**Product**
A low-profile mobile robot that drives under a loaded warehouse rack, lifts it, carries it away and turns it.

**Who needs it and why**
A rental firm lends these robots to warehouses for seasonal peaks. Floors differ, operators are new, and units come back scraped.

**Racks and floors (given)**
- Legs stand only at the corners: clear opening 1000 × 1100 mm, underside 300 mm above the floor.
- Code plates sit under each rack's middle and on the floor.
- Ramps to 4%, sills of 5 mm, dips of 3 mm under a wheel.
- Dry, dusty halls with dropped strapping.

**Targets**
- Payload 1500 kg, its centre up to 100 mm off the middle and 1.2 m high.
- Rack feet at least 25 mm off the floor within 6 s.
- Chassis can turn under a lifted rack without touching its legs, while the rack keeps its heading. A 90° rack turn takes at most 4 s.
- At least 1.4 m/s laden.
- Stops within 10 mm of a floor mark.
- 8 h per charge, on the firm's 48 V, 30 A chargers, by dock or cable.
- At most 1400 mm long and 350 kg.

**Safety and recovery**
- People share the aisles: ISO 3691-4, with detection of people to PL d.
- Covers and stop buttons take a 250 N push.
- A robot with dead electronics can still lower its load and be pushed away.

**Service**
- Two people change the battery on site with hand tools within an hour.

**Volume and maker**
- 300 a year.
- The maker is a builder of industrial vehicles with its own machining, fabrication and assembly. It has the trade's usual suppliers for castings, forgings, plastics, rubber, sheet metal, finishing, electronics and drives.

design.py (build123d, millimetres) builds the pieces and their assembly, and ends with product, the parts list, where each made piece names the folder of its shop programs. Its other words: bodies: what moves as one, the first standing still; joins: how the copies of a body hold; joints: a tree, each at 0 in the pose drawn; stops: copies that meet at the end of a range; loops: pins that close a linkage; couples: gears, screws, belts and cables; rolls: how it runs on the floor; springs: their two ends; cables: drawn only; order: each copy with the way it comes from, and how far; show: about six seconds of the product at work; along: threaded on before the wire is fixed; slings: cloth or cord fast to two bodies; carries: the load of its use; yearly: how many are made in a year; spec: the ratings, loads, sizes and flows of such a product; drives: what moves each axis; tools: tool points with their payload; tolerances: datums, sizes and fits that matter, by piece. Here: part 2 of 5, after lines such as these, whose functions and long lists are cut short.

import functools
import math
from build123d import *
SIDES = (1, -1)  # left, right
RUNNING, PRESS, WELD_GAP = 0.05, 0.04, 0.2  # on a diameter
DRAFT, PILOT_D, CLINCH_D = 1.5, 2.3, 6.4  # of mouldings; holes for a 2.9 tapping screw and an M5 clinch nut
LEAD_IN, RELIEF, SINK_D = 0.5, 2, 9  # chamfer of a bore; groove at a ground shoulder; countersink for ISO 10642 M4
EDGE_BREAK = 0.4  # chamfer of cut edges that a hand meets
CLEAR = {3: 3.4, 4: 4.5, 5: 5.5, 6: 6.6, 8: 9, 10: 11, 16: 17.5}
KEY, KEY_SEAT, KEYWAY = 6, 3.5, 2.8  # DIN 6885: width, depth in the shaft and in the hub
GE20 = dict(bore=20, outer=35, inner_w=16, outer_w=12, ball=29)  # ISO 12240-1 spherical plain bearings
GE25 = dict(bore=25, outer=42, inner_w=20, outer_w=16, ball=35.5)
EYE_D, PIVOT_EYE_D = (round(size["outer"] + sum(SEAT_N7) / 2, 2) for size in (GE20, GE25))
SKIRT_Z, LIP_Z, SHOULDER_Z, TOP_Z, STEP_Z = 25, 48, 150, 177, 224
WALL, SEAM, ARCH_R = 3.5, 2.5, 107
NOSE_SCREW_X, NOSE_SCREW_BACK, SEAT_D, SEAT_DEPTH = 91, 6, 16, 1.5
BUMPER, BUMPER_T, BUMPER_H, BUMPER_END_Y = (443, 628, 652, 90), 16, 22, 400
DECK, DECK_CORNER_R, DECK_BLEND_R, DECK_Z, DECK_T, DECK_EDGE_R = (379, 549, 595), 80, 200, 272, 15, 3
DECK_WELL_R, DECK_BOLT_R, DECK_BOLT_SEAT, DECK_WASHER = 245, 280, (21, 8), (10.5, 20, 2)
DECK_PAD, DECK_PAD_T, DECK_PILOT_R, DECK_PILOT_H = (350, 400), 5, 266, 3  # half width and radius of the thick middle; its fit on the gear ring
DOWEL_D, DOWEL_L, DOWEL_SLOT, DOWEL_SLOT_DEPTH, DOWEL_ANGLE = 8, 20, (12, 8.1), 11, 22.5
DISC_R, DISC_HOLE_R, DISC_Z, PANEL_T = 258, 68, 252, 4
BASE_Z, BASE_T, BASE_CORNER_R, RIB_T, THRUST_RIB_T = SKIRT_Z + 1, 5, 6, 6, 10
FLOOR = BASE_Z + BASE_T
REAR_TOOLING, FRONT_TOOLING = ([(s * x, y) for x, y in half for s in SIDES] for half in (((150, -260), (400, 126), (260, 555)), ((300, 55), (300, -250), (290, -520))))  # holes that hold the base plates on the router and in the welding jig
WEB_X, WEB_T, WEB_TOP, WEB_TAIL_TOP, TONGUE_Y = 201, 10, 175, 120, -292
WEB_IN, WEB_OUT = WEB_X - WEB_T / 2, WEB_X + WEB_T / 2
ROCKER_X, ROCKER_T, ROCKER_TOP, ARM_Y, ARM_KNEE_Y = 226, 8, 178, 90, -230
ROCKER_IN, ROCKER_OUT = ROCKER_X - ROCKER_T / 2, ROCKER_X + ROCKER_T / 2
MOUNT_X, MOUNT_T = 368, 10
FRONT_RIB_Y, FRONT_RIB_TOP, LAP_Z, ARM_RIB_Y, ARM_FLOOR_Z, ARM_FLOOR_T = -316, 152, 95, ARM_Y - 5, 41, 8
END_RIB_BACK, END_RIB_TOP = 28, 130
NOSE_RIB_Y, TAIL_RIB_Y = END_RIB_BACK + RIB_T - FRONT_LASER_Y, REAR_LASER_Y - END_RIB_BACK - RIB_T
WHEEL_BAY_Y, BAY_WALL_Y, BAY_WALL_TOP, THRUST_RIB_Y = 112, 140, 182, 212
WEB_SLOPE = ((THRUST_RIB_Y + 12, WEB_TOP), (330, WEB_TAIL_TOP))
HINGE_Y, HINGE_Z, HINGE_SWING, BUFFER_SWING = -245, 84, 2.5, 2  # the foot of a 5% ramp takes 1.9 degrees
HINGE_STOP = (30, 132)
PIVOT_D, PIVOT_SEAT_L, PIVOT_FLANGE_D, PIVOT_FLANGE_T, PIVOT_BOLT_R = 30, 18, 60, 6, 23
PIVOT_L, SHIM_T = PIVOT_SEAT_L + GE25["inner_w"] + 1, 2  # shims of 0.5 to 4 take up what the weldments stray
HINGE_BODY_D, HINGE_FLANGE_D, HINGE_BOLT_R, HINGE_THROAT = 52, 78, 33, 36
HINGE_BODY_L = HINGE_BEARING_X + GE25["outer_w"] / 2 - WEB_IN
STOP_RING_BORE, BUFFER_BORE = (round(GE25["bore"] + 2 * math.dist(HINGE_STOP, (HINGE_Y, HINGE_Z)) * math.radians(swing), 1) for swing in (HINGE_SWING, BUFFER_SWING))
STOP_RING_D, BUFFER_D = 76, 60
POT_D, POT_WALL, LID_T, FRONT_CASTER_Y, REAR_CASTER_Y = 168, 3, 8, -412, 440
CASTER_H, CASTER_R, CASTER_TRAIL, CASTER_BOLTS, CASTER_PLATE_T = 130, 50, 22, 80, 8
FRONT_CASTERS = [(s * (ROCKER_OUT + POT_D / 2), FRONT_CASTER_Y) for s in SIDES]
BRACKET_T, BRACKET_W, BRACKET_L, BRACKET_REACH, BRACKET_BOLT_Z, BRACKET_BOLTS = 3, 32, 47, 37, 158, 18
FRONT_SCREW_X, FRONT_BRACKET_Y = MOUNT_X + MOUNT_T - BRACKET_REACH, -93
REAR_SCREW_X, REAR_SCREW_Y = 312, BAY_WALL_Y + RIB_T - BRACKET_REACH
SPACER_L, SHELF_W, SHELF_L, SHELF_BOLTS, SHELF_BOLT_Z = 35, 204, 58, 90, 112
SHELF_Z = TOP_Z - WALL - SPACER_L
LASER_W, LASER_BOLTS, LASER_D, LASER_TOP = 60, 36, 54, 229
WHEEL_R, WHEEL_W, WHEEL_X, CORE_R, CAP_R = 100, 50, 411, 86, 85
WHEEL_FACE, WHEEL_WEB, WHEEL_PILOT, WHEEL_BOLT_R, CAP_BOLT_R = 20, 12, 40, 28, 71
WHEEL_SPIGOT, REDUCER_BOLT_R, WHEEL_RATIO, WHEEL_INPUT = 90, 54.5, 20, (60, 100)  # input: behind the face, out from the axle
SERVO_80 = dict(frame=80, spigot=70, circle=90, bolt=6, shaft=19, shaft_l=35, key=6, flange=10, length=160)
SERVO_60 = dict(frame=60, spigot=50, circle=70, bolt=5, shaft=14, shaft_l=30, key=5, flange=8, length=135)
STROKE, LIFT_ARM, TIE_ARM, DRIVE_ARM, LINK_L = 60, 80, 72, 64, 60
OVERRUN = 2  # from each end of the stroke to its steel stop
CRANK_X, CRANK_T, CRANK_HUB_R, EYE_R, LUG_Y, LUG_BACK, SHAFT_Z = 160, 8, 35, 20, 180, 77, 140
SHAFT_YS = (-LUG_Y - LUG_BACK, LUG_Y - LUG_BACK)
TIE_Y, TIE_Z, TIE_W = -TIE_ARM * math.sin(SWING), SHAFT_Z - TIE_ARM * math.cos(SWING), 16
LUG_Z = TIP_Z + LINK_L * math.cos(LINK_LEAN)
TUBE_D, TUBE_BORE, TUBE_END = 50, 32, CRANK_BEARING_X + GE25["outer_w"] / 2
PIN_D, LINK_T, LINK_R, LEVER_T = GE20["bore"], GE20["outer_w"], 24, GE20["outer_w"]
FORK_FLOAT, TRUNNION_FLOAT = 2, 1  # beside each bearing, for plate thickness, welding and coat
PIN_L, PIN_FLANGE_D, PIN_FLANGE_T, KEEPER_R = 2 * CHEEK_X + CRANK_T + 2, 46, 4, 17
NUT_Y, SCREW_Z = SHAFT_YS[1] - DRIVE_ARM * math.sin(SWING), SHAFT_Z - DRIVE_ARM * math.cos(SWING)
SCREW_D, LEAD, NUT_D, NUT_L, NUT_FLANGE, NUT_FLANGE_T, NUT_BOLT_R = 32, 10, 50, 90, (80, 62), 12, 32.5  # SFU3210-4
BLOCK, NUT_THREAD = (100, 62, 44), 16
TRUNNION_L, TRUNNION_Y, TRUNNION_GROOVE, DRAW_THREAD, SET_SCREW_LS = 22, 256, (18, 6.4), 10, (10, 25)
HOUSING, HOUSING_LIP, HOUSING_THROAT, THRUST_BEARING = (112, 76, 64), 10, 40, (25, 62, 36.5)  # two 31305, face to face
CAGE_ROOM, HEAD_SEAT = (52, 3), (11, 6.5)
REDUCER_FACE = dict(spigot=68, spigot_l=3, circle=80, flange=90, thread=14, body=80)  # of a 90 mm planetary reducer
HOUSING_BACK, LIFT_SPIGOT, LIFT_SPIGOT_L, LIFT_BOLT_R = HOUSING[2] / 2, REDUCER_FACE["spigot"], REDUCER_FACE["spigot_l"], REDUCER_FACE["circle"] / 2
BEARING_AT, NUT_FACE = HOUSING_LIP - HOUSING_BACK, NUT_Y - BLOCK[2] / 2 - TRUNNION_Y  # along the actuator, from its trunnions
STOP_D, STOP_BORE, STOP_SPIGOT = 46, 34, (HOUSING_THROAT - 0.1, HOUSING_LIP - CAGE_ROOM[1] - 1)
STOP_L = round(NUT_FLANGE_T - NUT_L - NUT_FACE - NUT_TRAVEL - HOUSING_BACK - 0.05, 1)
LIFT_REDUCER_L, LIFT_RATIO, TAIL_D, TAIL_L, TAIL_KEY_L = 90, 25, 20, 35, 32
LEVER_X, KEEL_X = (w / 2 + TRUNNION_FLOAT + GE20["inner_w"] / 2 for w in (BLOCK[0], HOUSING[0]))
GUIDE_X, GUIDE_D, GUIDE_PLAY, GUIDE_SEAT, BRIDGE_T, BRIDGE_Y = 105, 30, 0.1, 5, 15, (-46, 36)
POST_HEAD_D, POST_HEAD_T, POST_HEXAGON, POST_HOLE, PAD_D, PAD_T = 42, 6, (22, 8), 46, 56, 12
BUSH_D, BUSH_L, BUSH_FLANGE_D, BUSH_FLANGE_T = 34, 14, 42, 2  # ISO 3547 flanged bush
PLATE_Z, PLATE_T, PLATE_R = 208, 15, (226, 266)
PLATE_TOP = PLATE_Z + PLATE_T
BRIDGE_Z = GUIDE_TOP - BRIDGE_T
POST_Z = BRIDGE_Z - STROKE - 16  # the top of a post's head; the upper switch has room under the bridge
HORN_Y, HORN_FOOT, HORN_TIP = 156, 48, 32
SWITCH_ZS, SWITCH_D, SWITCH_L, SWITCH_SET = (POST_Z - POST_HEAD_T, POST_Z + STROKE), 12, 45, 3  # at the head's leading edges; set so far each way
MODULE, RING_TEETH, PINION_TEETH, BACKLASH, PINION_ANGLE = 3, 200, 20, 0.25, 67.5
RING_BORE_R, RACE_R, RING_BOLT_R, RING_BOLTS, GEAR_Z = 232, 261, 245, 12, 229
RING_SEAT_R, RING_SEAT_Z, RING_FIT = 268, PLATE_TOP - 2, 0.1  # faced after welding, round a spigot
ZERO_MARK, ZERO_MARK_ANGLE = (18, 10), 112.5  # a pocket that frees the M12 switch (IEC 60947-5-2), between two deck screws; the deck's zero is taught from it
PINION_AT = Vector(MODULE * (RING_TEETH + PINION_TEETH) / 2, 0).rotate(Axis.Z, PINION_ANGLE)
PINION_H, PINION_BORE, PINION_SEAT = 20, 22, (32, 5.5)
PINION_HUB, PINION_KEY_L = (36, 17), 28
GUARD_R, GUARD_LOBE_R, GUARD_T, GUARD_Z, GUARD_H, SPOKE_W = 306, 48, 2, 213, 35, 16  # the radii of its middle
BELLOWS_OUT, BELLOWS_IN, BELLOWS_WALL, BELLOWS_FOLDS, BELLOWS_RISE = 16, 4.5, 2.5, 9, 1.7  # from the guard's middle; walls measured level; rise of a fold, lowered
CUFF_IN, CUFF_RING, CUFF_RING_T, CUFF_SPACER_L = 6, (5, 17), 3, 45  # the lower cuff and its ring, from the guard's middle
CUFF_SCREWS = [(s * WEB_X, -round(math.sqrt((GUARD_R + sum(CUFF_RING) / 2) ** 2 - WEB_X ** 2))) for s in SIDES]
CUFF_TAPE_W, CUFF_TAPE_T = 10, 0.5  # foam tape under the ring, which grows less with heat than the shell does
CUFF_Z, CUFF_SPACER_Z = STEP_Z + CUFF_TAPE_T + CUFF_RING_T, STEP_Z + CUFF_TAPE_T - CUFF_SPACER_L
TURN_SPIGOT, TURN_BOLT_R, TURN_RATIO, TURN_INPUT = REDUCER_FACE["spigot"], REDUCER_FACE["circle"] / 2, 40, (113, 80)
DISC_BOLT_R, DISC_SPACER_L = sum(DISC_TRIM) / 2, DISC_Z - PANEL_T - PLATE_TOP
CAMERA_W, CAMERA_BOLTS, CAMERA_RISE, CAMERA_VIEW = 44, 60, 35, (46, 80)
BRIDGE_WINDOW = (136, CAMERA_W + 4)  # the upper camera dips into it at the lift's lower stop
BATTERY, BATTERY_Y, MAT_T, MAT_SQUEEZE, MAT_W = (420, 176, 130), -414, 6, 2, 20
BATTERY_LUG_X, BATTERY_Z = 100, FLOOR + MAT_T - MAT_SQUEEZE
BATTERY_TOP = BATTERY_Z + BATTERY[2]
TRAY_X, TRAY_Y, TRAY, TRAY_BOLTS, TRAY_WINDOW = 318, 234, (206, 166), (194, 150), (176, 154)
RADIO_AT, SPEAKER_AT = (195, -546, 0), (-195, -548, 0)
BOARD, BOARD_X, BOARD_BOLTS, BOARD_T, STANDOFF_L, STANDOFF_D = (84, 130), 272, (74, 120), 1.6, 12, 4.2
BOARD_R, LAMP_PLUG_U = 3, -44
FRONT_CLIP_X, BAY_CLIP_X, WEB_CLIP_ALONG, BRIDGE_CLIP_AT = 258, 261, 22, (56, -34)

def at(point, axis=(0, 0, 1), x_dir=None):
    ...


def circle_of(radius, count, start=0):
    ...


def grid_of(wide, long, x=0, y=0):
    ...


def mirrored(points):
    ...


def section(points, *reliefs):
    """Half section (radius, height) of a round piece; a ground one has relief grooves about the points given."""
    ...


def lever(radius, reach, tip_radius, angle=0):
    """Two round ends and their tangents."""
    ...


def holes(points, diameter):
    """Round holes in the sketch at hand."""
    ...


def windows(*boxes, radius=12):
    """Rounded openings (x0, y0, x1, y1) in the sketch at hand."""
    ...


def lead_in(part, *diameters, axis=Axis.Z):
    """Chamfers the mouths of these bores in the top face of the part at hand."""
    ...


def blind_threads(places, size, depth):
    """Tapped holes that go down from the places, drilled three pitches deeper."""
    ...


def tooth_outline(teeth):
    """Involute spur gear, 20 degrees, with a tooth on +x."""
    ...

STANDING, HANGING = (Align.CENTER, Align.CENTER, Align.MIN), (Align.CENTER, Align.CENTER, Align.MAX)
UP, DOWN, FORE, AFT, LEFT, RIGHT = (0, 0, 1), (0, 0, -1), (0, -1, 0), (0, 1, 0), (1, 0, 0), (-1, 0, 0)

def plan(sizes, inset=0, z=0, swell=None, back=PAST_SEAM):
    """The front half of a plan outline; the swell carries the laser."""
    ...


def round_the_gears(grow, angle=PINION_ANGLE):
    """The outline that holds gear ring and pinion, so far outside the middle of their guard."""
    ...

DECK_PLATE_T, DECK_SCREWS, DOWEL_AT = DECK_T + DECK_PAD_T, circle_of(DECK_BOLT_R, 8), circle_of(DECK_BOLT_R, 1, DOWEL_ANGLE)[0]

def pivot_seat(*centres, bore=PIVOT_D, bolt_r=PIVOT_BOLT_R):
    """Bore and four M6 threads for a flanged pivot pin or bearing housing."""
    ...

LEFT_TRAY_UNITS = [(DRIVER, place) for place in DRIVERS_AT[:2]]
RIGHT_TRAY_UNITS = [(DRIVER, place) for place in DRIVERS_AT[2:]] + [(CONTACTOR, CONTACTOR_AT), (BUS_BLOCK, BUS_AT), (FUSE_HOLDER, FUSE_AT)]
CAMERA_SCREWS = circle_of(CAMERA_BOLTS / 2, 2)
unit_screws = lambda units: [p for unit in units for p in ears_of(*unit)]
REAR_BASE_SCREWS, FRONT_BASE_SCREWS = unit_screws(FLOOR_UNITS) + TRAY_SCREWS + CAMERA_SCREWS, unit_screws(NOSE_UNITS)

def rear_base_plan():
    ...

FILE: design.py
def front_base_plan():
    wheel_side = MOUNT_X + MOUNT_T + 4
    with BuildSketch(mode=Mode.PRIVATE) as outline:
        add(plan(BUMPER, BUMPER_T, back=ARM_Y))
        windows((4 - ROCKER_IN, FRONT_RIB_Y + 4, ROCKER_IN - 4, 2 * ARM_Y), radius=30)
        windows(*[(s * wheel_side, -WHEEL_BAY_Y, s * 2 * wheel_side, 2 * ARM_Y) for s in SIDES], radius=6)
        holes(FRONT_CASTERS, POT_D - 2 * POT_WALL)
        windows(*[(s * 20, -480, s * 190, -360) for s in SIDES], radius=25)
        holes([SPEAKER_AT[:2]], 36)
    return outline.sketch


def base_plate(outline, tooling, screws):
    """All edges of its underside are broken, and its outline on top; the openings keep their upper edge, which pots, trays and plugs sit on."""
    with BuildPart() as part:
        extrude(outline, BASE_T, dir=UP)
        for points, diameter in ((tooling, CLEAR[6]), (screws, 4)):
            with Locations(*points):
                Hole(diameter / 2)
        underside, top = part.faces().filter_by(Plane.XY).sort_by(Axis.Z)
        chamfer(underside.edges() + top.outer_wire().edges(), EDGE_BREAK)
    return part.part


def make_rear_base():
    return base_plate(rear_base_plan(), REAR_TOOLING, REAR_BASE_SCREWS)


def make_front_base():
    return base_plate(front_base_plan(), FRONT_TOOLING, FRONT_BASE_SCREWS)


def make_main_web():
    """Its two horns stand under the slewing ring, and are the lift's lower stop."""
    with BuildPart() as part:
        with BuildSketch() as sketch:
            Polygon((TONGUE_Y, FLOOR), (TAIL_RIB_Y, FLOOR), (TAIL_RIB_Y, WEB_TAIL_TOP), *WEB_SLOPE[::-1], (TONGUE_Y, WEB_TOP), align=None)
            fillet([v for v in sketch.vertices() if v.Y > FLOOR + 1 and v.X < TAIL_RIB_Y - 1], 20)
            with Locations(*circle_of(HORN_Y, 2)):
                Polygon(*mirrored([(HORN_FOOT / 2, WEB_TOP), (HORN_TIP / 2, PLATE_Z - OVERRUN)]), align=None)
            with Locations((sum(BRIDGE_Y) / 2, WEB_TOP)):
                Rectangle(BRIDGE_Y[1] - BRIDGE_Y[0] + 2 * RIB_T, BRIDGE_Z - WEB_TOP, align=(Align.CENTER, Align.MIN))
            with Locations((CUFF_SCREWS[0][1], WEB_TOP)):
                Rectangle(16, CUFF_SPACER_Z - WEB_TOP, align=(Align.CENTER, Align.MIN))
            pivot_seat(HINGE_STOP, *[(y, SHAFT_Z) for y in SHAFT_YS])
            pivot_seat((HINGE_Y, HINGE_Z), bore=HINGE_BODY_D, bolt_r=HINGE_BOLT_R)
            windows((-190, 55, -125, 135), (-105, 52, -15, 95), (15, 52, 100, 92), (160, 55, 198, 140), (240, 55, 305, 108), (470, 52, 520, 98))
        extrude(amount=WEB_T)
        lead_in(part, PIVOT_D, HINGE_BODY_D)
        blind_threads([at((CUFF_SCREWS[0][1], CUFF_SPACER_Z, WEB_T / 2), AFT)], 4, 10)
    return part.part


def make_rocker_web():
    with BuildPart() as part:
        with BuildSketch() as sketch:
            Polygon((NOSE_RIB_Y, FLOOR), (ARM_Y, FLOOR), (ARM_Y, ROCKER_TOP), (ARM_KNEE_Y, ROCKER_TOP), (ARM_KNEE_Y - 50, BATTERY_TOP), (NOSE_RIB_Y, BATTERY_TOP), align=None)
            fillet([v for v in sketch.vertices() if v.Y > FLOOR + 1], 15)
            with Locations((FRONT_RIB_Y - RIB_T / 2, LAP_Z)):
                Rectangle(RIB_T + WELD_GAP, ROCKER_TOP, align=(Align.CENTER, Align.MIN), mode=Mode.SUBTRACT)
            pivot_seat((HINGE_Y, HINGE_Z))
            holes([HINGE_STOP], BUFFER_D + WELD_GAP)
            windows((-185, 62, -135, 140), (-110, 62, -30, 145))
        extrude(amount=ROCKER_T)
        lead_in(part, PIVOT_D)
        blind_threads([at((BATTERY_Y, BATTERY_TOP, ROCKER_T / 2), AFT)], 4, 10)
    return part.part


REDUCER_SCREWS = circle_of(REDUCER_BOLT_R, 8, 22.5)


def make_wheel_plate():
    with BuildPart() as part:
        with BuildSketch() as sketch:
            Polygon((FRONT_RIB_Y, FLOOR), (ARM_Y, FLOOR), (ARM_Y, 170), (ARM_KNEE_Y, 170), (ARM_KNEE_Y - 60, 130), (FRONT_RIB_Y, 130), align=None)
            fillet([v for v in sketch.vertices() if v.Y > FLOOR + 1 and v.X > FRONT_RIB_Y + 1], 20)
            holes([(0, WHEEL_R)], WHEEL_SPIGOT)
            holes([(u, WHEEL_R + v) for u, v in REDUCER_SCREWS], CLEAR[6])
            holes([(FRONT_BRACKET_Y + s * BRACKET_BOLTS / 2, BRACKET_BOLT_Z) for s in SIDES], 5)
            windows((HINGE_Y - 45, HINGE_Z - 26, HINGE_Y + 26, HINGE_Z + 26), (-200, 62, -155, 135), (-135, 62, -90, 125), radius=8)  # the first for the hinge pin's screws
        extrude(amount=MOUNT_T)
        lead_in(part, WHEEL_SPIGOT)
    return part.part


def make_front_rib():
    """Ties both rocker webs and both wheel plates; it is half lapped with the webs."""
    reach = MOUNT_X + MOUNT_T + 4
    with BuildPart() as part:
        with BuildSketch():
            Polygon(*mirrored([(reach, FLOOR), (reach, 132), (ROCKER_OUT + 56, FRONT_RIB_TOP)]), align=None)
            with Locations(*[(s * ROCKER_X, LAP_Z) for s in SIDES]):
                Rectangle(ROCKER_T + WELD_GAP, LAP_Z, align=(Align.CENTER, Align.MAX), mode=Mode.SUBTRACT)
            windows((-190, 58, -80, 120), (-55, 58, 55, 120), (80, 58, 190, 120))
        extrude(amount=RIB_T)
    return part.part


def make_arm_rib():
    with BuildPart() as part:
        with BuildSketch():
            Rectangle(MOUNT_X - ROCKER_OUT, 110, align=(Align.CENTER, Align.MIN))
            windows((-42, 26, 42, 84))
        extrude(amount=RIB_T)
    return part.part


def make_arm_floor():
    """With base, rocker web and wheel plate it closes a box that keeps the wheel upright under load."""
    half = (MOUNT_X - ROCKER_OUT) / 2
    with BuildPart() as part:
        with BuildSketch():
            Polygon(*mirrored([(half, FRONT_RIB_Y), (half, ARM_RIB_Y - RIB_T)]), align=None)
            windows((half - 44, -44, 2 * half, 44))
        extrude(amount=ARM_FLOOR_T)
    return part.part


def make_end_rib():
    with BuildPart() as part:
        with BuildSketch():
            Polygon(*mirrored([(ROCKER_OUT + 4, FLOOR), (ROCKER_OUT + 4, END_RIB_TOP)]), align=None)
            windows(*[(s * 58, 55, s * 175, 112) for s in SIDES])
            holes([(s * SHELF_BOLTS / 2, SHELF_BOLT_Z) for s in SIDES], 5)
        extrude(amount=RIB_T)
    return part.part


def make_thrust_rib():
    with BuildPart() as part:
        with BuildSketch():
            Polygon(*mirrored([(WEB_IN, FLOOR), (WEB_IN, 150), (KEEL_X + 20, 120)]), align=None)
            with Locations((0, SCREW_Z + 50)):
                SlotCenterToCenter(100, STOP_D + 6, rotation=90, mode=Mode.SUBTRACT)
            windows(*[(s * 95, 55, s * 170, 105) for s in SIDES])
        extrude(amount=THRUST_RIB_T)
    return part.part


def make_keel():
    """Carries a trunnion of the lift actuator, from the thrust rib to the tail rib."""
    start, top = THRUST_RIB_Y + THRUST_RIB_T, SCREW_Z + 30
    with BuildPart() as part:
        with BuildSketch() as sketch:
            Polygon((start, FLOOR), (TAIL_RIB_Y, FLOOR), (TAIL_RIB_Y, 55), (TRUNNION_Y + 100, 70), (TRUNNION_Y + 25, top), (start, top), align=None)
            fillet([v for v in sketch.vertices() if start + 1 < v.X < TAIL_RIB_Y - 1], 30)
            holes([(TRUNNION_Y, SCREW_Z)], EYE_D)
        extrude(amount=LEVER_T)
        lead_in(part, EYE_D)
    return part.part


def make_bay_wall():
    """Keeps what the tyre throws off the drivers and the board."""
    edge = BUMPER[0] - BUMPER_T - 5
    with BuildPart() as part:
        with BuildSketch():
            Polygon((WEB_OUT, FLOOR), (edge, FLOOR), (edge, 130), (REAR_SCREW_X + 30, 170), (BAY_CLIP_X + 32, 170), (BAY_CLIP_X + 20, BAY_WALL_TOP),
                    (BAY_CLIP_X - 20, BAY_WALL_TOP), (BAY_CLIP_X - 32, 170), (WEB_OUT, 170), align=None)
            holes([(REAR_SCREW_X + s * BRACKET_BOLTS / 2, BRACKET_BOLT_Z) for s in SIDES], 5)
        extrude(amount=RIB_T)
    return part.part


def make_guide_bridge():
    """Welded at its ends only, far from the seats of the bushes."""
    with BuildPart() as part:
        with BuildSketch():
            with Locations((0, sum(BRIDGE_Y) / 2)):
                RectangleRounded(2 * WEB_OUT - 8, BRIDGE_Y[1] - BRIDGE_Y[0], 4)
            holes(circle_of(GUIDE_X, 2), BUSH_D)
            RectangleRounded(*BRIDGE_WINDOW, 12, mode=Mode.SUBTRACT)
            windows(*[(s * 142, -28, s * 182, 20) for s in SIDES])
        extrude(amount=BRIDGE_T)
        lead_in(part, BUSH_D)
    return part.part


BRIDGE_RIB_Y = BRIDGE_Y[0] + 4 + RIB_T


def make_bridge_rib():
    """Ties the webs under the bridge, and holds the two limit switches, which see the head of the left guide post."""
    with BuildPart() as part:
        with BuildSketch():
            Polygon(*mirrored([(WEB_IN, BRIDGE_Z), (WEB_IN, 110), (GUIDE_X + 32, 110), (GUIDE_X + 16, 80), (GUIDE_X - 16, 80), (GUIDE_X - 40, 145)]), align=None)
            with Locations(*[(GUIDE_X, z) for z in SWITCH_ZS]):
                SlotCenterToCenter(2 * SWITCH_SET, SWITCH_D + 0.5, rotation=90, mode=Mode.SUBTRACT)
        extrude(amount=RIB_T)
    return part.part


def make_caster_pot():
    with BuildPart() as part:
        with BuildSketch():
            Circle(POT_D / 2)
            Circle(POT_D / 2 - POT_WALL, mode=Mode.SUBTRACT)
        extrude(amount=CASTER_H - FLOOR)
    return part.part


def make_caster_lid():
    with BuildPart() as part:
        with BuildSketch():
            Circle(POT_D / 2 - 1)
            holes(grid_of(CASTER_BOLTS, CASTER_BOLTS), 8)
            holes([(0, 0)], 40)
        extrude(amount=LID_T)
    return part.part


def make_hinge_housing():
    """Screwed into a main web from inside; it holds the hinge's spherical bearing."""
    throat, seat, body, flange = (d / 2 for d in (HINGE_THROAT, PIVOT_EYE_D, HINGE_BODY_D - RUNNING, HINGE_FLANGE_D))
    mouth, floor = HINGE_BODY_L, HINGE_BODY_L - GE25["outer_w"]
    with BuildPart() as part:
        revolve(section([(throat, -PIVOT_FLANGE_T), (flange, -PIVOT_FLANGE_T), (flange, 0), (body, 0), (body, mouth - 1), (body - 1, mouth),
                         (seat + LEAD_IN, mouth), (seat, mouth - LEAD_IN), (seat, floor), (throat, floor)]), Axis.Z)
        with PolarLocations(HINGE_BOLT_R, 4, 45):
            Hole(CLEAR[6] / 2)
    return part.part


def make_flanged_bush():
    bore, outer, flange = GUIDE_D / 2, (BUSH_D + PRESS) / 2, BUSH_FLANGE_D / 2
    with BuildPart() as part:
        revolve(section([(bore + 0.5, BUSH_FLANGE_T), (flange, BUSH_FLANGE_T), (flange, 0), (outer, 0), (outer, 1 - BUSH_L), (outer - 0.5, -BUSH_L),
                         (bore + 0.5, -BUSH_L), (bore, 0.5 - BUSH_L), (bore, BUSH_FLANGE_T - 0.5)]), Axis.Z)
    return part.part


def make_pivot_pin():
    """Chassis hinge, hinge stop and crank shaft journal; its shoulder bears on the bearing's inner ring."""
    journal, seat, flange = (GE25["bore"] - RUNNING) / 2, (PIVOT_D - RUNNING) / 2, PIVOT_FLANGE_D / 2
    with BuildPart() as part:
        revolve(section([(0, PIVOT_FLANGE_T), (flange - 0.5, PIVOT_FLANGE_T), (flange, PIVOT_FLANGE_T - 0.5), (flange, 0), (seat, 0), (seat, 0.5 - PIVOT_SEAT_L), (seat - 0.5, -PIVOT_SEAT_L),
                         (journal, -PIVOT_SEAT_L), (journal, 1 - PIVOT_L), (journal - 1, -PIVOT_L), (0, -PIVOT_L)], (seat, -RELIEF / 2), (journal, -PIVOT_SEAT_L - RELIEF / 2)), Axis.Z)
        with PolarLocations(PIVOT_BOLT_R, 4, 45):
            Hole(CLEAR[6] / 2)
    return part.part


def make_pivot_shim():
    with BuildPart() as part:
        with BuildSketch():
            Circle(PIVOT_FLANGE_D / 2)
            holes([(0, 0)], PIVOT_D + 0.5)
            holes(circle_of(PIVOT_BOLT_R, 4, 45), CLEAR[6])
        extrude(amount=SHIM_T)
    return part.part


def ring(bore, outer, thick):
    with BuildPart() as part:
        with BuildSketch():
            Circle(outer / 2)
            Circle(bore / 2, mode=Mode.SUBTRACT)
        extrude(amount=thick)
    return part.part


def make_stop_ring():
    """The hinge's steel stop, which the pin meets half a degree after the buffer."""
    return ring(STOP_RING_BORE, STOP_RING_D, RIB_T)


def make_hinge_buffer():
    """90 Shore A."""
    return ring(BUFFER_BORE, BUFFER_D, ROCKER_T)


def angle_section(leg, reach, inward):
    """A sheet angle: the leg hangs from z = 0 on the face y = 0, and the flange lies under z = 0, over that face or away from it."""
    t = BRACKET_T
    heel, way = (-t, 1) if inward else (0, -1)
    with BuildSketch(Plane.YZ, mode=Mode.PRIVATE) as sketch:
        Polygon((heel, -leg), (heel, 0), (way * reach, 0), (way * reach, -t), (heel + way * t, -t), (heel + way * t, -leg), align=None)
        fillet(sketch.vertices().sort_by_distance((heel, 0, 0))[0], 2 * t)
        fillet(sketch.vertices().sort_by_distance((heel + way * t, -t, 0))[0], t)
    return sketch.sketch


SHELL_BRACKET_Z = STEP_Z - WALL
SHELL_BRACKET_LEG, SHELF_LEG = SHELL_BRACKET_Z - BRACKET_BOLT_Z + 9, SHELF_Z - SHELF_BOLT_Z + 9


def make_shell_bracket():
    with BuildPart() as part:
        extrude(angle_section(SHELL_BRACKET_LEG, BRACKET_L, True), BRACKET_W / 2, both=True)
        with Locations((0, BRACKET_REACH)):
            Hole(CLINCH_D / 2)
        with Locations(*[at((s * BRACKET_BOLTS / 2, 0, BRACKET_BOLT_Z - SHELL_BRACKET_Z), FORE) for s in SIDES]):
            Hole(CLEAR[5] / 2, 2 * BRACKET_T)
    return part.part


LASER_SCREWS = grid_of(LASER_BOLTS, LASER_BOLTS - 12, 0, -END_RIB_BACK - 4)
SHELF_SPACERS = [(s * NOSE_SCREW_X, NOSE_SCREW_BACK - END_RIB_BACK) for s in SIDES]


def make_laser_shelf():
    with BuildPart() as part:
        extrude(angle_section(SHELF_LEG, SHELF_L, False), SHELF_W / 2, both=True)
        with Locations(*LASER_SCREWS):
            Hole(CLEAR[4] / 2)
        with Locations(*SHELF_SPACERS):
            Hole(CLINCH_D / 2)
        with Locations(*[at((s * SHELF_BOLTS / 2, 0, SHELF_BOLT_Z - SHELF_Z), FORE) for s in SIDES]):
            Hole(CLEAR[5] / 2, 2 * BRACKET_T)
    return part.part


def make_battery_mat():
    with BuildPart() as part:
        with BuildSketch():
            RectangleRounded(*BATTERY[:2], 8)
            RectangleRounded(*(size - 2 * MAT_W for size in BATTERY[:2]), 8, mode=Mode.SUBTRACT)
        extrude(amount=MAT_T)
    return part.part


STRAP_SCREWS = circle_of(ROCKER_X, 2) + circle_of(BATTERY_LUG_X, 2)


def make_battery_strap():
    with BuildPart() as part:
        with BuildSketch():
            RectangleRounded(2 * ROCKER_OUT + 8, 40, 6)
            holes(STRAP_SCREWS, CLEAR[4])
        extrude(amount=PANEL_T)
    return part.part


BOARD_HOLES = grid_of(*BOARD_BOLTS) + circle_of(BOARD_BOLTS[0] / 2, 2)
BOARD_SCREWS = [(BOARD_X + x, TRAY_Y + y) for x, y in BOARD_HOLES]


def tray(side, units, standoffs=()):
    """An aluminium plate that closes a side bay and cools its drivers."""
    local = lambda points: [(x - side * TRAY_X, y - TRAY_Y) for x, y in points]
    with BuildPart() as part:
        with BuildSketch():
            RectangleRounded(*TRAY, 4)
            holes(grid_of(*TRAY_BOLTS), CLEAR[4])
            holes(local(unit_screws(units)), 4)
            if standoffs:
                holes(local(standoffs), STANDOFF_D)
        extrude(amount=PANEL_T)
    return part.part


def make_signal_tray():
    return tray(1, LEFT_TRAY_UNITS, BOARD_SCREWS)


def make_power_tray():
    return tray(-1, RIGHT_TRAY_UNITS)


def make_distribution_board():
    with BuildPart() as part:
        with BuildSketch():
            RectangleRounded(*BOARD, BOARD_R)
            holes(BOARD_HOLES, 3.2)
        extrude(amount=BOARD_T)
    return part.part


# ---------------------------------------------------------------- lift and turntable

def make_cross_tube():
    bore, seat, outer, depth = TUBE_BORE / 2, PIVOT_EYE_D / 2, TUBE_D / 2, GE25["outer_w"]
    end = [(bore, TUBE_END - depth), (seat, TUBE_END - depth), (seat, TUBE_END - LEAD_IN), (seat + LEAD_IN, TUBE_END), (outer, TUBE_END)]
    with BuildPart() as part:
        revolve(section(end + [(r, -z) for r, z in end[::-1]]), Axis.Z)
    return part.part


def make_bell_crank():
    """One of the two cheeks of a crank."""
    with BuildPart() as part:
        with BuildSketch() as sketch:
            add(lever(CRANK_HUB_R, LIFT_ARM, EYE_R))
            add(lever(CRANK_HUB_R, TIE_ARM, EYE_R, -90))
            fillet(sketch.vertices().sort_by_distance((CRANK_HUB_R, -CRANK_HUB_R, 0))[0], 15)
            holes([(0, 0)], TUBE_D + WELD_GAP)
            holes([(LIFT_ARM, 0), (0, -TIE_ARM)], PIN_D)
            holes([(LIFT_ARM - KEEPER_R, 0), (0, KEEPER_R - TIE_ARM)], 5)
        extrude(amount=CRANK_T)
        lead_in(part, PIN_D)
    return part.part


def make_drive_lever():
    with BuildPart() as part:
        with BuildSketch():
            add(lever(CRANK_HUB_R + 3, DRIVE_ARM, LINK_R + 3, -90))
            holes([(0, 0)], TUBE_D + WELD_GAP)
            holes([(0, -DRIVE_ARM)], EYE_D)
        extrude(amount=LEVER_T)
        lead_in(part, EYE_D)
    return part.part


def make_link_plate():
    with BuildPart() as part:
        with BuildSketch():
            SlotCenterToCenter(LINK_L, 2 * LINK_R)
            holes(circle_of(LINK_L / 2, 2), EYE_D)
        extrude(amount=LINK_T)
        lead_in(part, EYE_D)
    return part.part


def make_tie_bar():
    eyes = circle_of(LUG_Y, 2)
    with BuildPart() as part:
        with BuildSketch() as sketch:
            Rectangle(2 * LUG_Y, TIE_W)
            with Locations(*eyes):
                Circle(LINK_R)
            fillet([v for v in sketch.vertices() if abs(abs(v.Y) - TIE_W / 2) < 0.01], 25)
            holes(eyes, EYE_D)
        extrude(amount=LINK_T)
        lead_in(part, EYE_D)
    return part.part


def make_link_pin():
    """Slides in by hand; one screw through its flange keeps it in and still."""
    shank, flange = (PIN_D - RUNNING) / 2, PIN_FLANGE_D / 2
    with BuildPart() as part:
        revolve(section([(0, PIN_FLANGE_T), (flange, PIN_FLANGE_T), (flange, 0), (shank, 0), (shank, 1 - PIN_L), (shank - 1, -PIN_L), (0, -PIN_L)], (shank, -RELIEF / 2)), Axis.Z)
        with Locations((KEEPER_R, 0)):
            Hole(CLEAR[5] / 2)
    return part.part


JOURNAL_L = GE20["inner_w"] + 2 * TRUNNION_FLOAT


def make_trunnion_pin():
    """A set screw in its groove keeps it. The washer on its end shuts its bearing in; it is drawn out by the same M6 thread."""
    shank, groove = (PIN_D - RUNNING) / 2, TRUNNION_GROOVE[0] / 2
    near, far = (s * TRUNNION_GROOVE[1] / 2 - TRUNNION_L / 2 for s in SIDES)
    with BuildPart() as part:
        revolve(section([(0, JOURNAL_L), (shank - 0.5, JOURNAL_L), (shank, JOURNAL_L - 0.5), (shank, near), (groove, near), (groove, far), (shank, far),
                         (shank, 0.5 - TRUNNION_L), (shank - 0.5, -TRUNNION_L), (0, -TRUNNION_L)]), Axis.Z)
        blind_threads([(0, 0, JOURNAL_L)], 6, DRAW_THREAD)
    return part.part


def set_screws(size, way, length):
    """The tops of a block's two set screws, whose tips stand in the grooves of its trunnion pins."""
    return [at(Vector(s * (size[0] - TRUNNION_L) / 2, 0) + Vector(way) * (TRUNNION_GROOVE[0] / 2 + length), way) for s in SIDES]


BLOCK_SET_SCREWS, HOUSING_SET_SCREWS = set_screws(BLOCK, UP, SET_SCREW_LS[0]), set_screws(HOUSING, AFT, SET_SCREW_LS[1])


def trunnion_seats(wide):
    with Locations(*[at((s * wide / 2, 0, 0), (s, 0, 0)) for s in SIDES]):
        CounterSinkHole(PIN_D / 2, PIN_D / 2 + LEAD_IN, TRUNNION_L, 90)


NUT_SCREWS = circle_of(NUT_BOLT_R, 4, 45)


def make_nut_block():
    with BuildPart() as part:
        Box(*BLOCK)
        Hole((NUT_D + RUNNING) / 2)
        lead_in(part, NUT_D + RUNNING, axis=-Axis.Z)
        trunnion_seats(BLOCK[0])
        with Locations(*BLOCK_SET_SCREWS):
            Cylinder(6 / 2, 2 * SET_SCREW_LS[0], mode=Mode.SUBTRACT)
        blind_threads([at((x, y, -BLOCK[2] / 2), DOWN) for x, y in NUT_SCREWS], 8, NUT_THREAD)
    return part.part


def make_bearing_housing():
    with BuildPart() as part:
        Box(*HOUSING)
        Hole(HOUSING_THROAT / 2)
        with Locations((0, 0, HOUSING_BACK)):
            Cylinder(THRUST_BEARING[1] / 2, HOUSING[2] - HOUSING_LIP, align=HANGING, mode=Mode.SUBTRACT)
            Cylinder(CAGE_ROOM[0] / 2, HOUSING[2] - HOUSING_LIP + CAGE_ROOM[1], align=HANGING, mode=Mode.SUBTRACT)
            Cylinder(LIFT_SPIGOT / 2, LIFT_SPIGOT_L + 1, align=HANGING, mode=Mode.SUBTRACT)
        lead_in(part, LIFT_SPIGOT)
        with Locations(*[at((x, y, -HOUSING_BACK), DOWN) for x, y in circle_of(LIFT_BOLT_R, 4, 45)]):
            CounterBoreHole(CLEAR[6] / 2, HEAD_SEAT[0] / 2, HEAD_SEAT[1])
        trunnion_seats(HOUSING[0])
        with Locations(*HOUSING_SET_SCREWS):
            Cylinder(6 / 2, 2 * SET_SCREW_LS[1], mode=Mode.SUBTRACT)
    return part.part


BEARING_SPACER = (CAGE_ROOM[0], THRUST_BEARING[1] - 0.2, HOUSING[2] - HOUSING_LIP - THRUST_BEARING[2] - LIFT_SPIGOT_L)  # the reducer clamps both cups with it; the load pulls them onto the lip


def make_bearing_spacer():
    return ring(*BEARING_SPACER)


def make_stop_sleeve():
    """The lift's upper stop: the ball nut runs against it, so that the screw's pull stays within the actuator."""
    bore, body, spigot = (d / 2 for d in (STOP_BORE, STOP_D, STOP_SPIGOT[0]))
    with BuildPart() as part:
        revolve(section([(bore, STOP_SPIGOT[1]), (spigot - 0.5, STOP_SPIGOT[1]), (spigot, STOP_SPIGOT[1] - 0.5), (spigot, 0), (body, 0), (body, -STOP_L), (bore, -STOP_L)]), Axis.Z)
    return part.part


def make_lift_lug():
    """One of the two cheeks that hold a link."""
    rise = PLATE_Z - LUG_Z
    with BuildPart() as part:
        with BuildSketch():
            with BuildLine():
                Polyline((EYE_R, 0), (EYE_R, rise), (-EYE_R, rise), (-EYE_R, 0))
                ThreePointArc((-EYE_R, 0), (0, -EYE_R), (EYE_R, 0))
            make_face()
            holes([(0, 0)], PIN_D)
            holes([(0, KEEPER_R)], 5)
        extrude(amount=CRANK_T)
        lead_in(part, PIN_D)
    return part.part


LUGS = [(s * CRANK_X, y) for y in (-LUG_Y, LUG_Y) for s in SIDES]
RING_SCREWS, DISC_SCREWS = circle_of(RING_BOLT_R, RING_BOLTS), circle_of(DISC_BOLT_R, 4, 45)
TURN_SCREWS = [(PINION_AT.X + u, PINION_AT.Y + v) for u, v in circle_of(TURN_BOLT_R, 4, 45)]
ZERO_SWITCH = (0, DECK_BOLT_R)

def lift_plate_plan():
    with BuildSketch(mode=Mode.PRIVATE) as outline:
        Circle(PLATE_R[1])
        Circle(PLATE_R[0], mode=Mode.SUBTRACT)
        Rectangle(2 * PLATE_R[0] + 20, 70)
        Circle(54)
        with Locations(*LUGS):
            Circle(36)
        for k in range(4):
            SlotCenterPoint(Vector(DISC_BOLT_R + 20, 0).rotate(Axis.Z, 45 + 90 * k), Vector(DISC_BOLT_R, 0).rotate(Axis.Z, 45 + 90 * k), 24)
        with Locations(PINION_AT):
            add(lever(GUARD_LOBE_R + 2, 64, 36, PINION_ANGLE + 180))
        with Locations(ZERO_SWITCH):
            add(lever(16, 30, 20, -90))
        with PolarLocations(PLATE_R[1] + 20, 5, 120, 300):
            Rectangle(60, SPOKE_W)
        add(round_the_gears(-GUARD_T / 2), mode=Mode.INTERSECT)
        RectangleRounded(CAMERA_W + 2, CAMERA_W + 2, 4, mode=Mode.SUBTRACT)
        holes([PINION_AT], TURN_SPIGOT)
        holes(TURN_SCREWS, CLEAR[6])
        holes(circle_of(GUIDE_X, 2), CLEAR[16])
        holes(RING_SCREWS, 8)
        holes(DISC_SCREWS + CAMERA_SCREWS, 4)
        holes([ZERO_SWITCH], SWITCH_D + 0.5)
    return outline.sketch


def make_lift_plate():
    """The ring's seat and spigot and the reducer's bore are cut in one set-up, and so set the gears' mesh."""
    with BuildPart() as part:
        extrude(lift_plate_plan(), PLATE_T, dir=UP)
        with BuildSketch(Plane.XY.offset(PLATE_T)):
            Circle(RING_SEAT_R)
            Circle(RING_BORE_R - RING_FIT / 2, mode=Mode.SUBTRACT)
        extrude(amount=RING_SEAT_Z - PLATE_TOP, mode=Mode.SUBTRACT)
        with Locations(*circle_of(GUIDE_X, 2)):
            Cylinder(GUIDE_D / 2, GUIDE_SEAT, align=STANDING, mode=Mode.SUBTRACT)
        lead_in(part, TURN_SPIGOT, GUIDE_D, axis=-Axis.Z)
    return part.part


POST_L, POST_THREAD = PLATE_Z + GUIDE_SEAT - POST_Z, 24


def make_guide_post():
    """It takes the side loads of the lift frame; its head works the limit switches, and a socket holds it by the hexagon."""
    shank, head = (GUIDE_D - GUIDE_PLAY) / 2, POST_HEAD_D / 2
    with BuildPart() as part:
        revolve(section([(0, 0), (shank - 0.5, 0), (shank, -0.5), (shank, -POST_L), (head, -POST_L), (head, -POST_L - POST_HEAD_T), (0, -POST_L - POST_HEAD_T)], (shank, RELIEF / 2 - POST_L)), Axis.Z)
        with BuildSketch(Plane.XY.offset(-POST_L - POST_HEAD_T)):
            RegularPolygon(POST_HEXAGON[0] / 2, 6, major_radius=False)
        extrude(amount=-POST_HEXAGON[1])
        blind_threads([(0, 0, 0)], 16, POST_THREAD)
    return part.part


def make_rest_pad():
    return ring(GUIDE_D + 1, PAD_D, PAD_T)


KEYWAY_TO = PINION_BORE / 2 + KEYWAY


def make_pinion():
    with BuildPart() as part:
        extrude(tooth_outline(PINION_TEETH), PINION_H, dir=UP)
        Cylinder(PINION_HUB[0] / 2, PINION_HUB[1], align=HANGING)
        with Locations((0, 0, PINION_H)):
            CounterBoreHole(PINION_BORE / 2, PINION_SEAT[0] / 2, PINION_SEAT[1])
        lead_in(part, PINION_BORE, axis=-Axis.Z)
        Box(KEYWAY_TO, KEY, 2 * PINION_H, align=(Align.MIN, Align.CENTER, Align.CENTER), mode=Mode.SUBTRACT)
    return part.part


def make_pinion_guard():
    """A hoop round pinion and gear ring, which keeps fingers off the teeth and carries the bellows; its ends meet at the lobe."""
    with BuildPart() as part:
        with BuildSketch():
            add(round_the_gears(GUARD_T / 2, 0))
            add(round_the_gears(-GUARD_T / 2, 0), mode=Mode.SUBTRACT)
            with Locations((PINION_AT.length + GUARD_LOBE_R, 0)):
                Rectangle(2 * GUARD_T, 2 * WELD_GAP, mode=Mode.SUBTRACT)
        extrude(amount=GUARD_H)
    return part.part


def make_bellows_ring():
    """Carries the bellows' lower cuff all round on the rear half: it is taped to the rear shell, and stands in the front shell's well on two spacers."""
    with BuildPart() as part:
        with BuildSketch():
            add(round_the_gears(CUFF_RING[1]))
            add(round_the_gears(CUFF_RING[0]), mode=Mode.SUBTRACT)
        extrude(amount=-CUFF_RING_T)
        with Locations(*CUFF_SCREWS):
            CounterSinkHole(CLEAR[4] / 2, SINK_D / 2, counter_sink_angle=90)
    return part.part


# ---------------------------------------------------------------- bought parts

CAP_HEADS = {3: (5.5, 2.5), 4: (7, 3), 5: (8.5, 4), 6: (10, 5), 8: (13, 6), 16: (24, 14)}  # ISO 4762: head, key
BUTTON_HEADS = {4: 7.6, 5: 9.5, 6: 10.5, 10: 17.5}  # ISO 7380


@functools.cache
def make_cap_screw(size, length):
    head, key = CAP_HEADS[size]
    with BuildPart() as part:
        revolve(section([(0, size), (head * 0.45, size), (head / 2, size * 0.9), (head / 2, 0), (size / 2, 0), (size / 2, 0.5 - length), (size / 2 - 0.5, -length), (0, -length)]), Axis.Z)
        with BuildSketch(Plane.XY.offset(size)):
            RegularPolygon(key / 2, 6, major_radius=False)
        extrude(amount=-0.55 * size, mode=Mode.SUBTRACT)
    return part.part


@functools.cache
def make_button_screw(size, length):
    head = BUTTON_HEADS[size] / 2
    with BuildPart() as part:
        revolve(section([(0, 0.55 * size), (0.4 * size, 0.55 * size), (0.9 * head, 0.22 * size), (head, 0.08 * size), (head, 0), (size / 2, 0), (size / 2, -length), (0, -length)]), Axis.Z)
        with BuildSketch(Plane.XY.offset(0.55 * size)):
            RegularPolygon(0.3 * size, 6, major_radius=False)
        extrude(amount=-0.35 * size, mode=Mode.SUBTRACT)
    return part.part


@functools.cache
def make_sunk_screw(size, length):
    with BuildPart() as part:
        revolve(section([(0, 0), (1.12 * size, 0), (size / 2, -0.62 * size), (size / 2, -length), (0, -length)]), Axis.Z)
        with BuildSketch():
            RegularPolygon(0.31 * size, 6, major_radius=False)
        extrude(amount=-0.44 * size, mode=Mode.SUBTRACT)
    return part.part


def make_set_screw(length):
    with BuildPart() as part:
        revolve(section([(0, 0), (3, 0), (3, 0.6 - length), (2.4, -length), (0, -length)]), Axis.Z)
        with BuildSketch():
            RegularPolygon(3 / 2, 6, major_radius=False)
        extrude(amount=-3.9, mode=Mode.SUBTRACT)
    return part.part


def make_clinch_nut():
    with BuildPart() as part:
        revolve(section([(2.5, -0.9), (CLINCH_D / 2, -0.9), (CLINCH_D / 2, 0), (4.35, 0), (4.35, 2), (2.5, 2)]), Axis.Z)
    return part.part


def make_tapping_screw():
    with BuildPart() as part:
        revolve(section([(0, 2.4), (1.8, 2.4), (2.75, 1.3), (2.75, 0), (1.45, 0), (1.45, -7.2), (0.3, -9.5), (0, -9.5)]), Axis.Z)
    return part.part


def hex_nut(bore, flats, high):
    with BuildPart() as part:
        with BuildSketch():
            RegularPolygon(flats / 2, 6, major_radius=False)
            Circle(bore / 2, mode=Mode.SUBTRACT)
        extrude(amount=high)
    return part.part


STUD_L = {4: 6, 5: 8}


def hex_spacer(size, length):
    with BuildPart() as part:
        with BuildSketch():
            RegularPolygon((size + 3) / 2, 6, major_radius=False)
        extrude(amount=length)
        Cylinder(size / 2, STUD_L[size], align=HANGING)
        with Locations((0, 0, length)):
            Hole(size / 2, 12)
    return part.part


def spherical_inner_ring(size):
    with BuildPart() as part:
        Sphere(size["ball"] / 2)
        Cylinder(size["outer"] / 2, size["inner_w"], mode=Mode.INTERSECT)
        Hole(size["bore"] / 2)
    return part.part


def spherical_outer_ring(size):
    with BuildPart() as part:
        Cylinder(size["outer"] / 2, size["outer_w"])
        chamfer(part.edges().filter_by(GeomType.CIRCLE), 0.6)
        Sphere((size["ball"] + RUNNING) / 2, mode=Mode.SUBTRACT)
    return part.part


def make_dowel():
    """ISO 2338, set in the gear ring with retaining compound."""
    with BuildPart() as part:
        Cylinder(DOWEL_D / 2, DOWEL_L, align=STANDING)
        chamfer(part.edges().filter_by(GeomType.CIRCLE), 0.6)
    return part.part


def make_base_plug():
    skirt, wall = POST_HOLE / 2 - 0.1, 1.2
    with BuildPart() as part:
        revolve(section([(0, -1), (skirt + 3, -1), (skirt + 3, 0), (skirt, 0), (skirt, BASE_T + 0.1), (skirt + 0.5, BASE_T + 0.1), (skirt - 0.4, BASE_T + 4), (skirt - wall, BASE_T + 4), (skirt - wall, 0), (0, 0)]), Axis.Z)
    return part.part


def make_bellows_ring_tape():
    with BuildPart() as part:
        with BuildSketch():
            add(round_the_gears(CUFF_RING[1]))
            add(round_the_gears(CUFF_RING[1] - CUFF_TAPE_W), mode=Mode.SUBTRACT)
            split(bisect_by=Plane.XZ.offset(-2 * SEAM), keep=Keep.BOTTOM)
        extrude(amount=CUFF_TAPE_T)
    return part.part


def make_bellows():
    """Closes the gap between its ring and the guard at every height; drawn lowered, with a cuff at each end."""
    foot, top = 1, GUARD_Z + GUARD_H - CUFF_Z
    folds = [((BELLOWS_OUT, BELLOWS_IN)[k % 2], foot + k * BELLOWS_RISE) for k in range(BELLOWS_FOLDS + 1)]
    with BuildPart() as part:
        for inset, mode in ((0, Mode.ADD), (BELLOWS_WALL, Mode.SUBTRACT)):
            loft([round_the_gears(out - inset).moved(Pos(0, 0, z)) for out, z in folds], ruled=True, mode=mode)
        for inner, outer, start, end in ((CUFF_IN, BELLOWS_OUT, 0, foot), (GUARD_T / 2, BELLOWS_IN, folds[-1][1], top)):
            with BuildSketch(Plane.XY.offset(start)):
                add(round_the_gears(outer))
                add(round_the_gears(inner), mode=Mode.SUBTRACT)
            extrude(amount=end - start)
    return part.part


def key_outline(shaft, start, length):
    """A parallel key, or its seat, along z in the +x side of a shaft."""
    with BuildSketch(Plane.YZ.offset(shaft / 2 - KEY_SEAT), mode=Mode.PRIVATE) as sketch:
        with Locations((0, start + length / 2)):
            SlotOverall(length, KEY, rotation=90)
    return sketch.sketch


def make_key(shaft, length):
    with BuildPart() as part:
        extrude(key_outline(shaft, 0, length), KEY)
    return part.part


def servo_screws(servo):
    return circle_of(servo["circle"] / 2, 4, 45)


def servo_plugs(servo):
    """Power and brake plug, encoder plug."""
    return [(0, servo["frame"] / 2 + 12, -servo["length"] * share) for share in (0.62, 0.88)]


def rotor_outline(servo, grow=0):
    """The shaft and its drum of magnets."""
    shaft, drum, tip = servo["shaft"] / 2 + grow, servo["frame"] / 4 + grow, servo["shaft_l"]
    front, rear, tail = grow - servo["flange"] - 8, -0.5 * servo["length"] - grow, -0.7 * servo["length"] - grow
    return [(0, tip), (shaft - 0.5, tip), (shaft, tip - 0.5), (shaft, front), (drum, front), (drum, rear), (shaft, rear), (shaft, tail), (0, tail)]


def servo_case(servo):
    """Stator housing, brake section and encoder cover, with the flange face at z = 0."""
    frame, length = servo["frame"], servo["length"]
    with BuildPart() as part:
        with BuildSketch():
            RectangleRounded(frame, frame, 4)
            holes(servo_screws(servo), CLEAR[servo["bolt"]])
        extrude(amount=-servo["flange"])
        Cylinder(servo["spigot"] / 2, 3, align=STANDING)
        for start, end, size in ((servo["flange"], 0.55 * length, frame), (0.55 * length, 0.78 * length, frame - 2)):
            with BuildSketch(Plane.XY.offset(-start)) as body:
                Rectangle(size, size)
                chamfer(body.vertices(), size - (servo["circle"] / 2 - servo["bolt"] - 0.5) * math.sqrt(2))
            extrude(amount=start - end)
        with Locations((0, 0, -0.78 * length)):
            Cylinder(frame / 2 - servo["bolt"], 0.22 * length, align=HANGING)
        with Locations(*[at(plug, AFT, LEFT) for plug in servo_plugs(servo)]):
            Box(20, 18, 22, align=HANGING)
        revolve(section(rotor_outline(servo, RUNNING / 2)), Axis.Z, mode=Mode.SUBTRACT)
    return part.part


def servo_rotor(servo):
    with BuildPart() as part:
        revolve(section(rotor_outline(servo)), Axis.Z)
        with Locations((0, 0, servo["shaft_l"] - 2)):
            Box(servo["shaft"] / 2 + 2, servo["key"], servo["shaft_l"] - 10, align=(Align.MIN, Align.CENTER, Align.MAX))
    return part.part


def input_outline(servo, length, grow=0):
    """Keyed hub and sun shaft of a reducer, along +z from the motor's face."""
    hub, deep = servo["shaft"] / 2 + 6 + grow, servo["shaft_l"] + 4 + grow
    return [(0, 5 - grow), (hub, 5 - grow), (hub, deep), (6 + grow, deep), (6 + grow, length + grow), (0, length + grow)]


def reducer_input(servo, length):
    with BuildPart() as part:
        revolve(section(input_outline(servo, length)), Axis.Z)
        Cylinder(servo["shaft"] / 2, servo["shaft_l"] + 1, align=STANDING, mode=Mode.SUBTRACT)
        Box(servo["shaft"] / 2 + 2.3, servo["key"], servo["shaft_l"] + 1, align=(Align.MIN, Align.CENTER, Align.MIN), mode=Mode.SUBTRACT)
    return part.part


def motor_adapter(servo, place, reach):
    """The square motor seat of the reducer at hand, and the room for its input."""
    plane = Plane(place)
    with Locations(place):
        Box(servo["frame"], servo["frame"], 26, align=STANDING)
        Cylinder((servo["spigot"] + RUNNING) / 2, 4, align=STANDING, mode=Mode.SUBTRACT)
        Cylinder(servo["shaft"] / 2 + 3.5, 6, align=STANDING, mode=Mode.SUBTRACT)
    revolve(section(input_outline(servo, reach, RUNNING / 2)).moved(place), Axis(plane.origin, plane.z_dir), mode=Mode.SUBTRACT)
    with Locations(*[place * Pos(x, y) for x, y in servo_screws(servo)]):
        Cylinder(servo["bolt"] / 2, 14, align=STANDING, mode=Mode.SUBTRACT)


WHEEL_MOTOR = at((0, -WHEEL_INPUT[1], -WHEEL_INPUT[0]), AFT, LEFT)
TURN_MOTOR = at((0, -TURN_INPUT[1], -TURN_INPUT[0]), AFT, DOWN)
LIFT_MOTOR = at((0, 0, -LIFT_REDUCER_L), UP, LEFT)
WHEEL_INPUT_L, TURN_INPUT_L, LIFT_INPUT_L = WHEEL_INPUT[1] - 21, TURN_INPUT[1] - 15, LIFT_REDUCER_L - 42
WHEEL_SCREWS, CAP_SCREWS = circle_of(WHEEL_BOLT_R, 8), circle_of(CAP_BOLT_R, 4, 45)
LIFT_SCREWS = circle_of(LIFT_BOLT_R, 4, 45)


def wheel_output_outline(grow=0):
    return [(0, -80 - grow), (20 + grow, -80 - grow), (20 + grow, -grow), (36 + grow, -grow), (36 + grow, WHEEL_FACE), (WHEEL_PILOT / 2, WHEEL_FACE), (WHEEL_PILOT / 2, WHEEL_FACE + 5), (0, WHEEL_FACE + 5)]


def make_wheel_reducer():
    with BuildPart() as part:
        revolve(section([(0, MOUNT_T), (WHEEL_SPIGOT / 2 - 1, MOUNT_T), ((WHEEL_SPIGOT - RUNNING) / 2, MOUNT_T - 1), ((WHEEL_SPIGOT - RUNNING) / 2, 0), (62, 0), (62, -14), (50, -14), (50, -40), (0, -40)]), Axis.Z)
        with BuildSketch(Plane.XY.offset(42 - WHEEL_INPUT[0])):
            RectangleRounded(84, 84, 14)
        extrude(amount=-84)
        with Locations(WHEEL_MOTOR):
            Cylinder(33, WHEEL_INPUT[1] - 30, align=STANDING)
        motor_adapter(SERVO_80, WHEEL_MOTOR, WHEEL_INPUT_L)
        revolve(section(wheel_output_outline(RUNNING / 2)), Axis.Z, mode=Mode.SUBTRACT)
        with Locations(*REDUCER_SCREWS):
            Cylinder(3, 14, align=HANGING, mode=Mode.SUBTRACT)
    return part.part


def make_wheel_reducer_flange():
    with BuildPart() as part:
        revolve(section(wheel_output_outline()), Axis.Z)
        with Locations(*[(x, y, WHEEL_FACE) for x, y in WHEEL_SCREWS]):
            Cylinder(4, 17, align=HANGING, mode=Mode.SUBTRACT)
    return part.part


PINION_FOOT = GEAR_Z - PLATE_Z
TURN_SHOULDER, TURN_SHAFT_END = PINION_FOOT - PINION_HUB[1], PINION_FOOT + PINION_H - PINION_SEAT[1] - 0.5
TURN_OUTPUT_R, PINION_THREAD = 14, 16


def reducer_face(length):
    """Pilot, flange and body of the 90 mm reducer at hand."""
    face = REDUCER_FACE
    Cylinder((face["spigot"] - RUNNING) / 2, face["spigot_l"], align=STANDING)
    Cylinder(face["body"] / 2, length, align=HANGING)
    Cylinder(face["flange"] / 2, face["thread"] + 2, align=HANGING)
    with PolarLocations(face["circle"] / 2, 4, 45):
        Cylinder(6 / 2, face["thread"], align=HANGING, mode=Mode.SUBTRACT)


def make_turn_reducer():
    body = REDUCER_FACE["body"]
    with BuildPart() as part:
        reducer_face(TURN_INPUT[0] - body / 2)
        with Locations((0, 0, -TURN_INPUT[0])):
            Box(body, body, body)
        with Locations(TURN_MOTOR):
            Cylinder(26, TURN_INPUT[1] - 25, align=STANDING)
        motor_adapter(SERVO_60, TURN_MOTOR, TURN_INPUT_L)
        with Locations((0, 0, TURN_SHOULDER)):
            Cylinder(TURN_OUTPUT_R + RUNNING / 2, TURN_SHOULDER + TURN_INPUT[0] + 10.1, align=HANGING, mode=Mode.SUBTRACT)
    return part.part


def make_turn_reducer_shaft():
    foot, end = -TURN_INPUT[0] - 10, PINION_BORE / 2 - 0.01
    with BuildPart() as part:
        revolve(section([(0, foot), (TURN_OUTPUT_R, foot), (TURN_OUTPUT_R, TURN_SHOULDER), (end, TURN_SHOULDER), (end, TURN_SHAFT_END), (0, TURN_SHAFT_END)]), Axis.Z)
        extrude(key_outline(PINION_BORE, TURN_SHOULDER + 1.5, PINION_KEY_L), KEY, mode=Mode.SUBTRACT)
        with Locations((0, 0, TURN_SHAFT_END)):
            Cylinder(3, PINION_THREAD, align=HANGING, mode=Mode.SUBTRACT)
    return part.part


def carrier_outline(grow=0):
    """Output hub and planet carrier of the lift reducer; the sun shaft reaches into it."""
    return [(0, LIFT_SPIGOT_L), (18 + grow, LIFT_SPIGOT_L), (18 + grow, grow - 38), (30 + grow, grow - 38), (30 + grow, -48 - grow), (6.5, -48 - grow), (6.5, -41.5), (0, -41.5)]


def make_lift_reducer():
    with BuildPart() as part:
        reducer_face(LIFT_REDUCER_L - 20)
        motor_adapter(SERVO_80, LIFT_MOTOR, LIFT_INPUT_L)
        revolve(section(carrier_outline(RUNNING / 2)), Axis.Z, mode=Mode.SUBTRACT)
        with Locations((0, 0, -36)):
            Cylinder(7, 13, align=HANGING, mode=Mode.SUBTRACT)
    return part.part


def make_lift_reducer_hub():
    with BuildPart() as part:
        revolve(section(carrier_outline()), Axis.Z)
        with Locations((0, 0, LIFT_SPIGOT_L)):
            Cylinder(TAIL_D / 2, TAIL_L + 5, align=HANGING, mode=Mode.SUBTRACT)
            Box(TAIL_D / 2 + KEYWAY, KEY, TAIL_L + 5, align=(Align.MIN, Align.CENTER, Align.MAX), mode=Mode.SUBTRACT)
    return part.part


LOCK_NUT_AT, LOCK_NUT_T = BEARING_AT + THRUST_BEARING[2], 10


def make_ball_screw():
    tip, journal, tail = NUT_FACE - NUT_FLANGE_T - 6, THRUST_BEARING[0] / 2, TAIL_D / 2 - 0.01
    step = HOUSING_BACK - LIFT_SPIGOT_L - 2
    with BuildPart() as part:
        revolve(section([(0, tip), (SCREW_D / 2, tip), (SCREW_D / 2, BEARING_AT), (journal, BEARING_AT), (journal, step), (tail, step), (tail, HOUSING_BACK + TAIL_L), (0, HOUSING_BACK + TAIL_L)]), Axis.Z)
        extrude(key_outline(TAIL_D, HOUSING_BACK + 1, TAIL_KEY_L), KEY, mode=Mode.SUBTRACT)
    return part.part


def make_ball_nut():
    with BuildPart() as part:
        with BuildSketch():
            Circle(NUT_FLANGE[0] / 2)
            Rectangle(*NUT_FLANGE, mode=Mode.INTERSECT)
            holes(NUT_SCREWS + circle_of(NUT_BOLT_R, 2), CLEAR[8])
        extrude(amount=-NUT_FLANGE_T)
        Cylinder(NUT_D / 2, NUT_L - NUT_FLANGE_T, align=STANDING)
        Hole((SCREW_D + RUNNING) / 2)
    return part.part


RING_H, GEAR_H, GEAR_THREAD = DISC_Z - PANEL_T - RING_SEAT_Z, DECK_Z - DECK_PLATE_T - GEAR_Z, 17


def race_outline(grow=0):
    """The inner ring, with the ball track as a ridge."""
    track = (GEAR_Z - RING_SEAT_Z + RING_H) / 2
    return [(RING_BORE_R, 0), (RACE_R + grow, 0), (RACE_R + grow, track - 5 - grow), (RACE_R + 5 + 2 * grow, track), (RACE_R + grow, track + 5 + grow), (RACE_R + grow, RING_H), (RING_BORE_R, RING_H)]


def make_slewing_inner_ring():
    with BuildPart() as part:
        revolve(section(race_outline()), Axis.Z)
        with Locations(*[(x, y, RING_H) for x, y in RING_SCREWS]):
            CounterBoreHole(CLEAR[8] / 2, 7.5, 10)
    return part.part


def make_slewing_gear_ring():
    with BuildPart() as part:
        extrude(tooth_outline(RING_TEETH), GEAR_H, dir=UP)
        Cylinder(DECK_PILOT_R - RING_FIT / 2, GEAR_H + DECK_PILOT_H, align=STANDING)
        Hole(RACE_R + RUNNING)
        revolve(section([(r, z + RING_SEAT_Z - GEAR_Z) for r, z in race_outline(RUNNING)]), Axis.Z, mode=Mode.SUBTRACT)
        with Locations(*[(x, y, GEAR_H) for x, y in DECK_SCREWS]):
            Cylinder(5, GEAR_THREAD, align=HANGING, mode=Mode.SUBTRACT)
        with Locations((*DOWEL_AT, GEAR_H)):
            Cylinder((DOWEL_D + RUNNING) / 2, DOWEL_L / 2, align=HANGING, mode=Mode.SUBTRACT)
        with Locations(*circle_of(DECK_BOLT_R, 1, ZERO_MARK_ANGLE)):
            Cylinder(ZERO_MARK[0] / 2, ZERO_MARK[1], align=STANDING, mode=Mode.SUBTRACT)
    return part.part
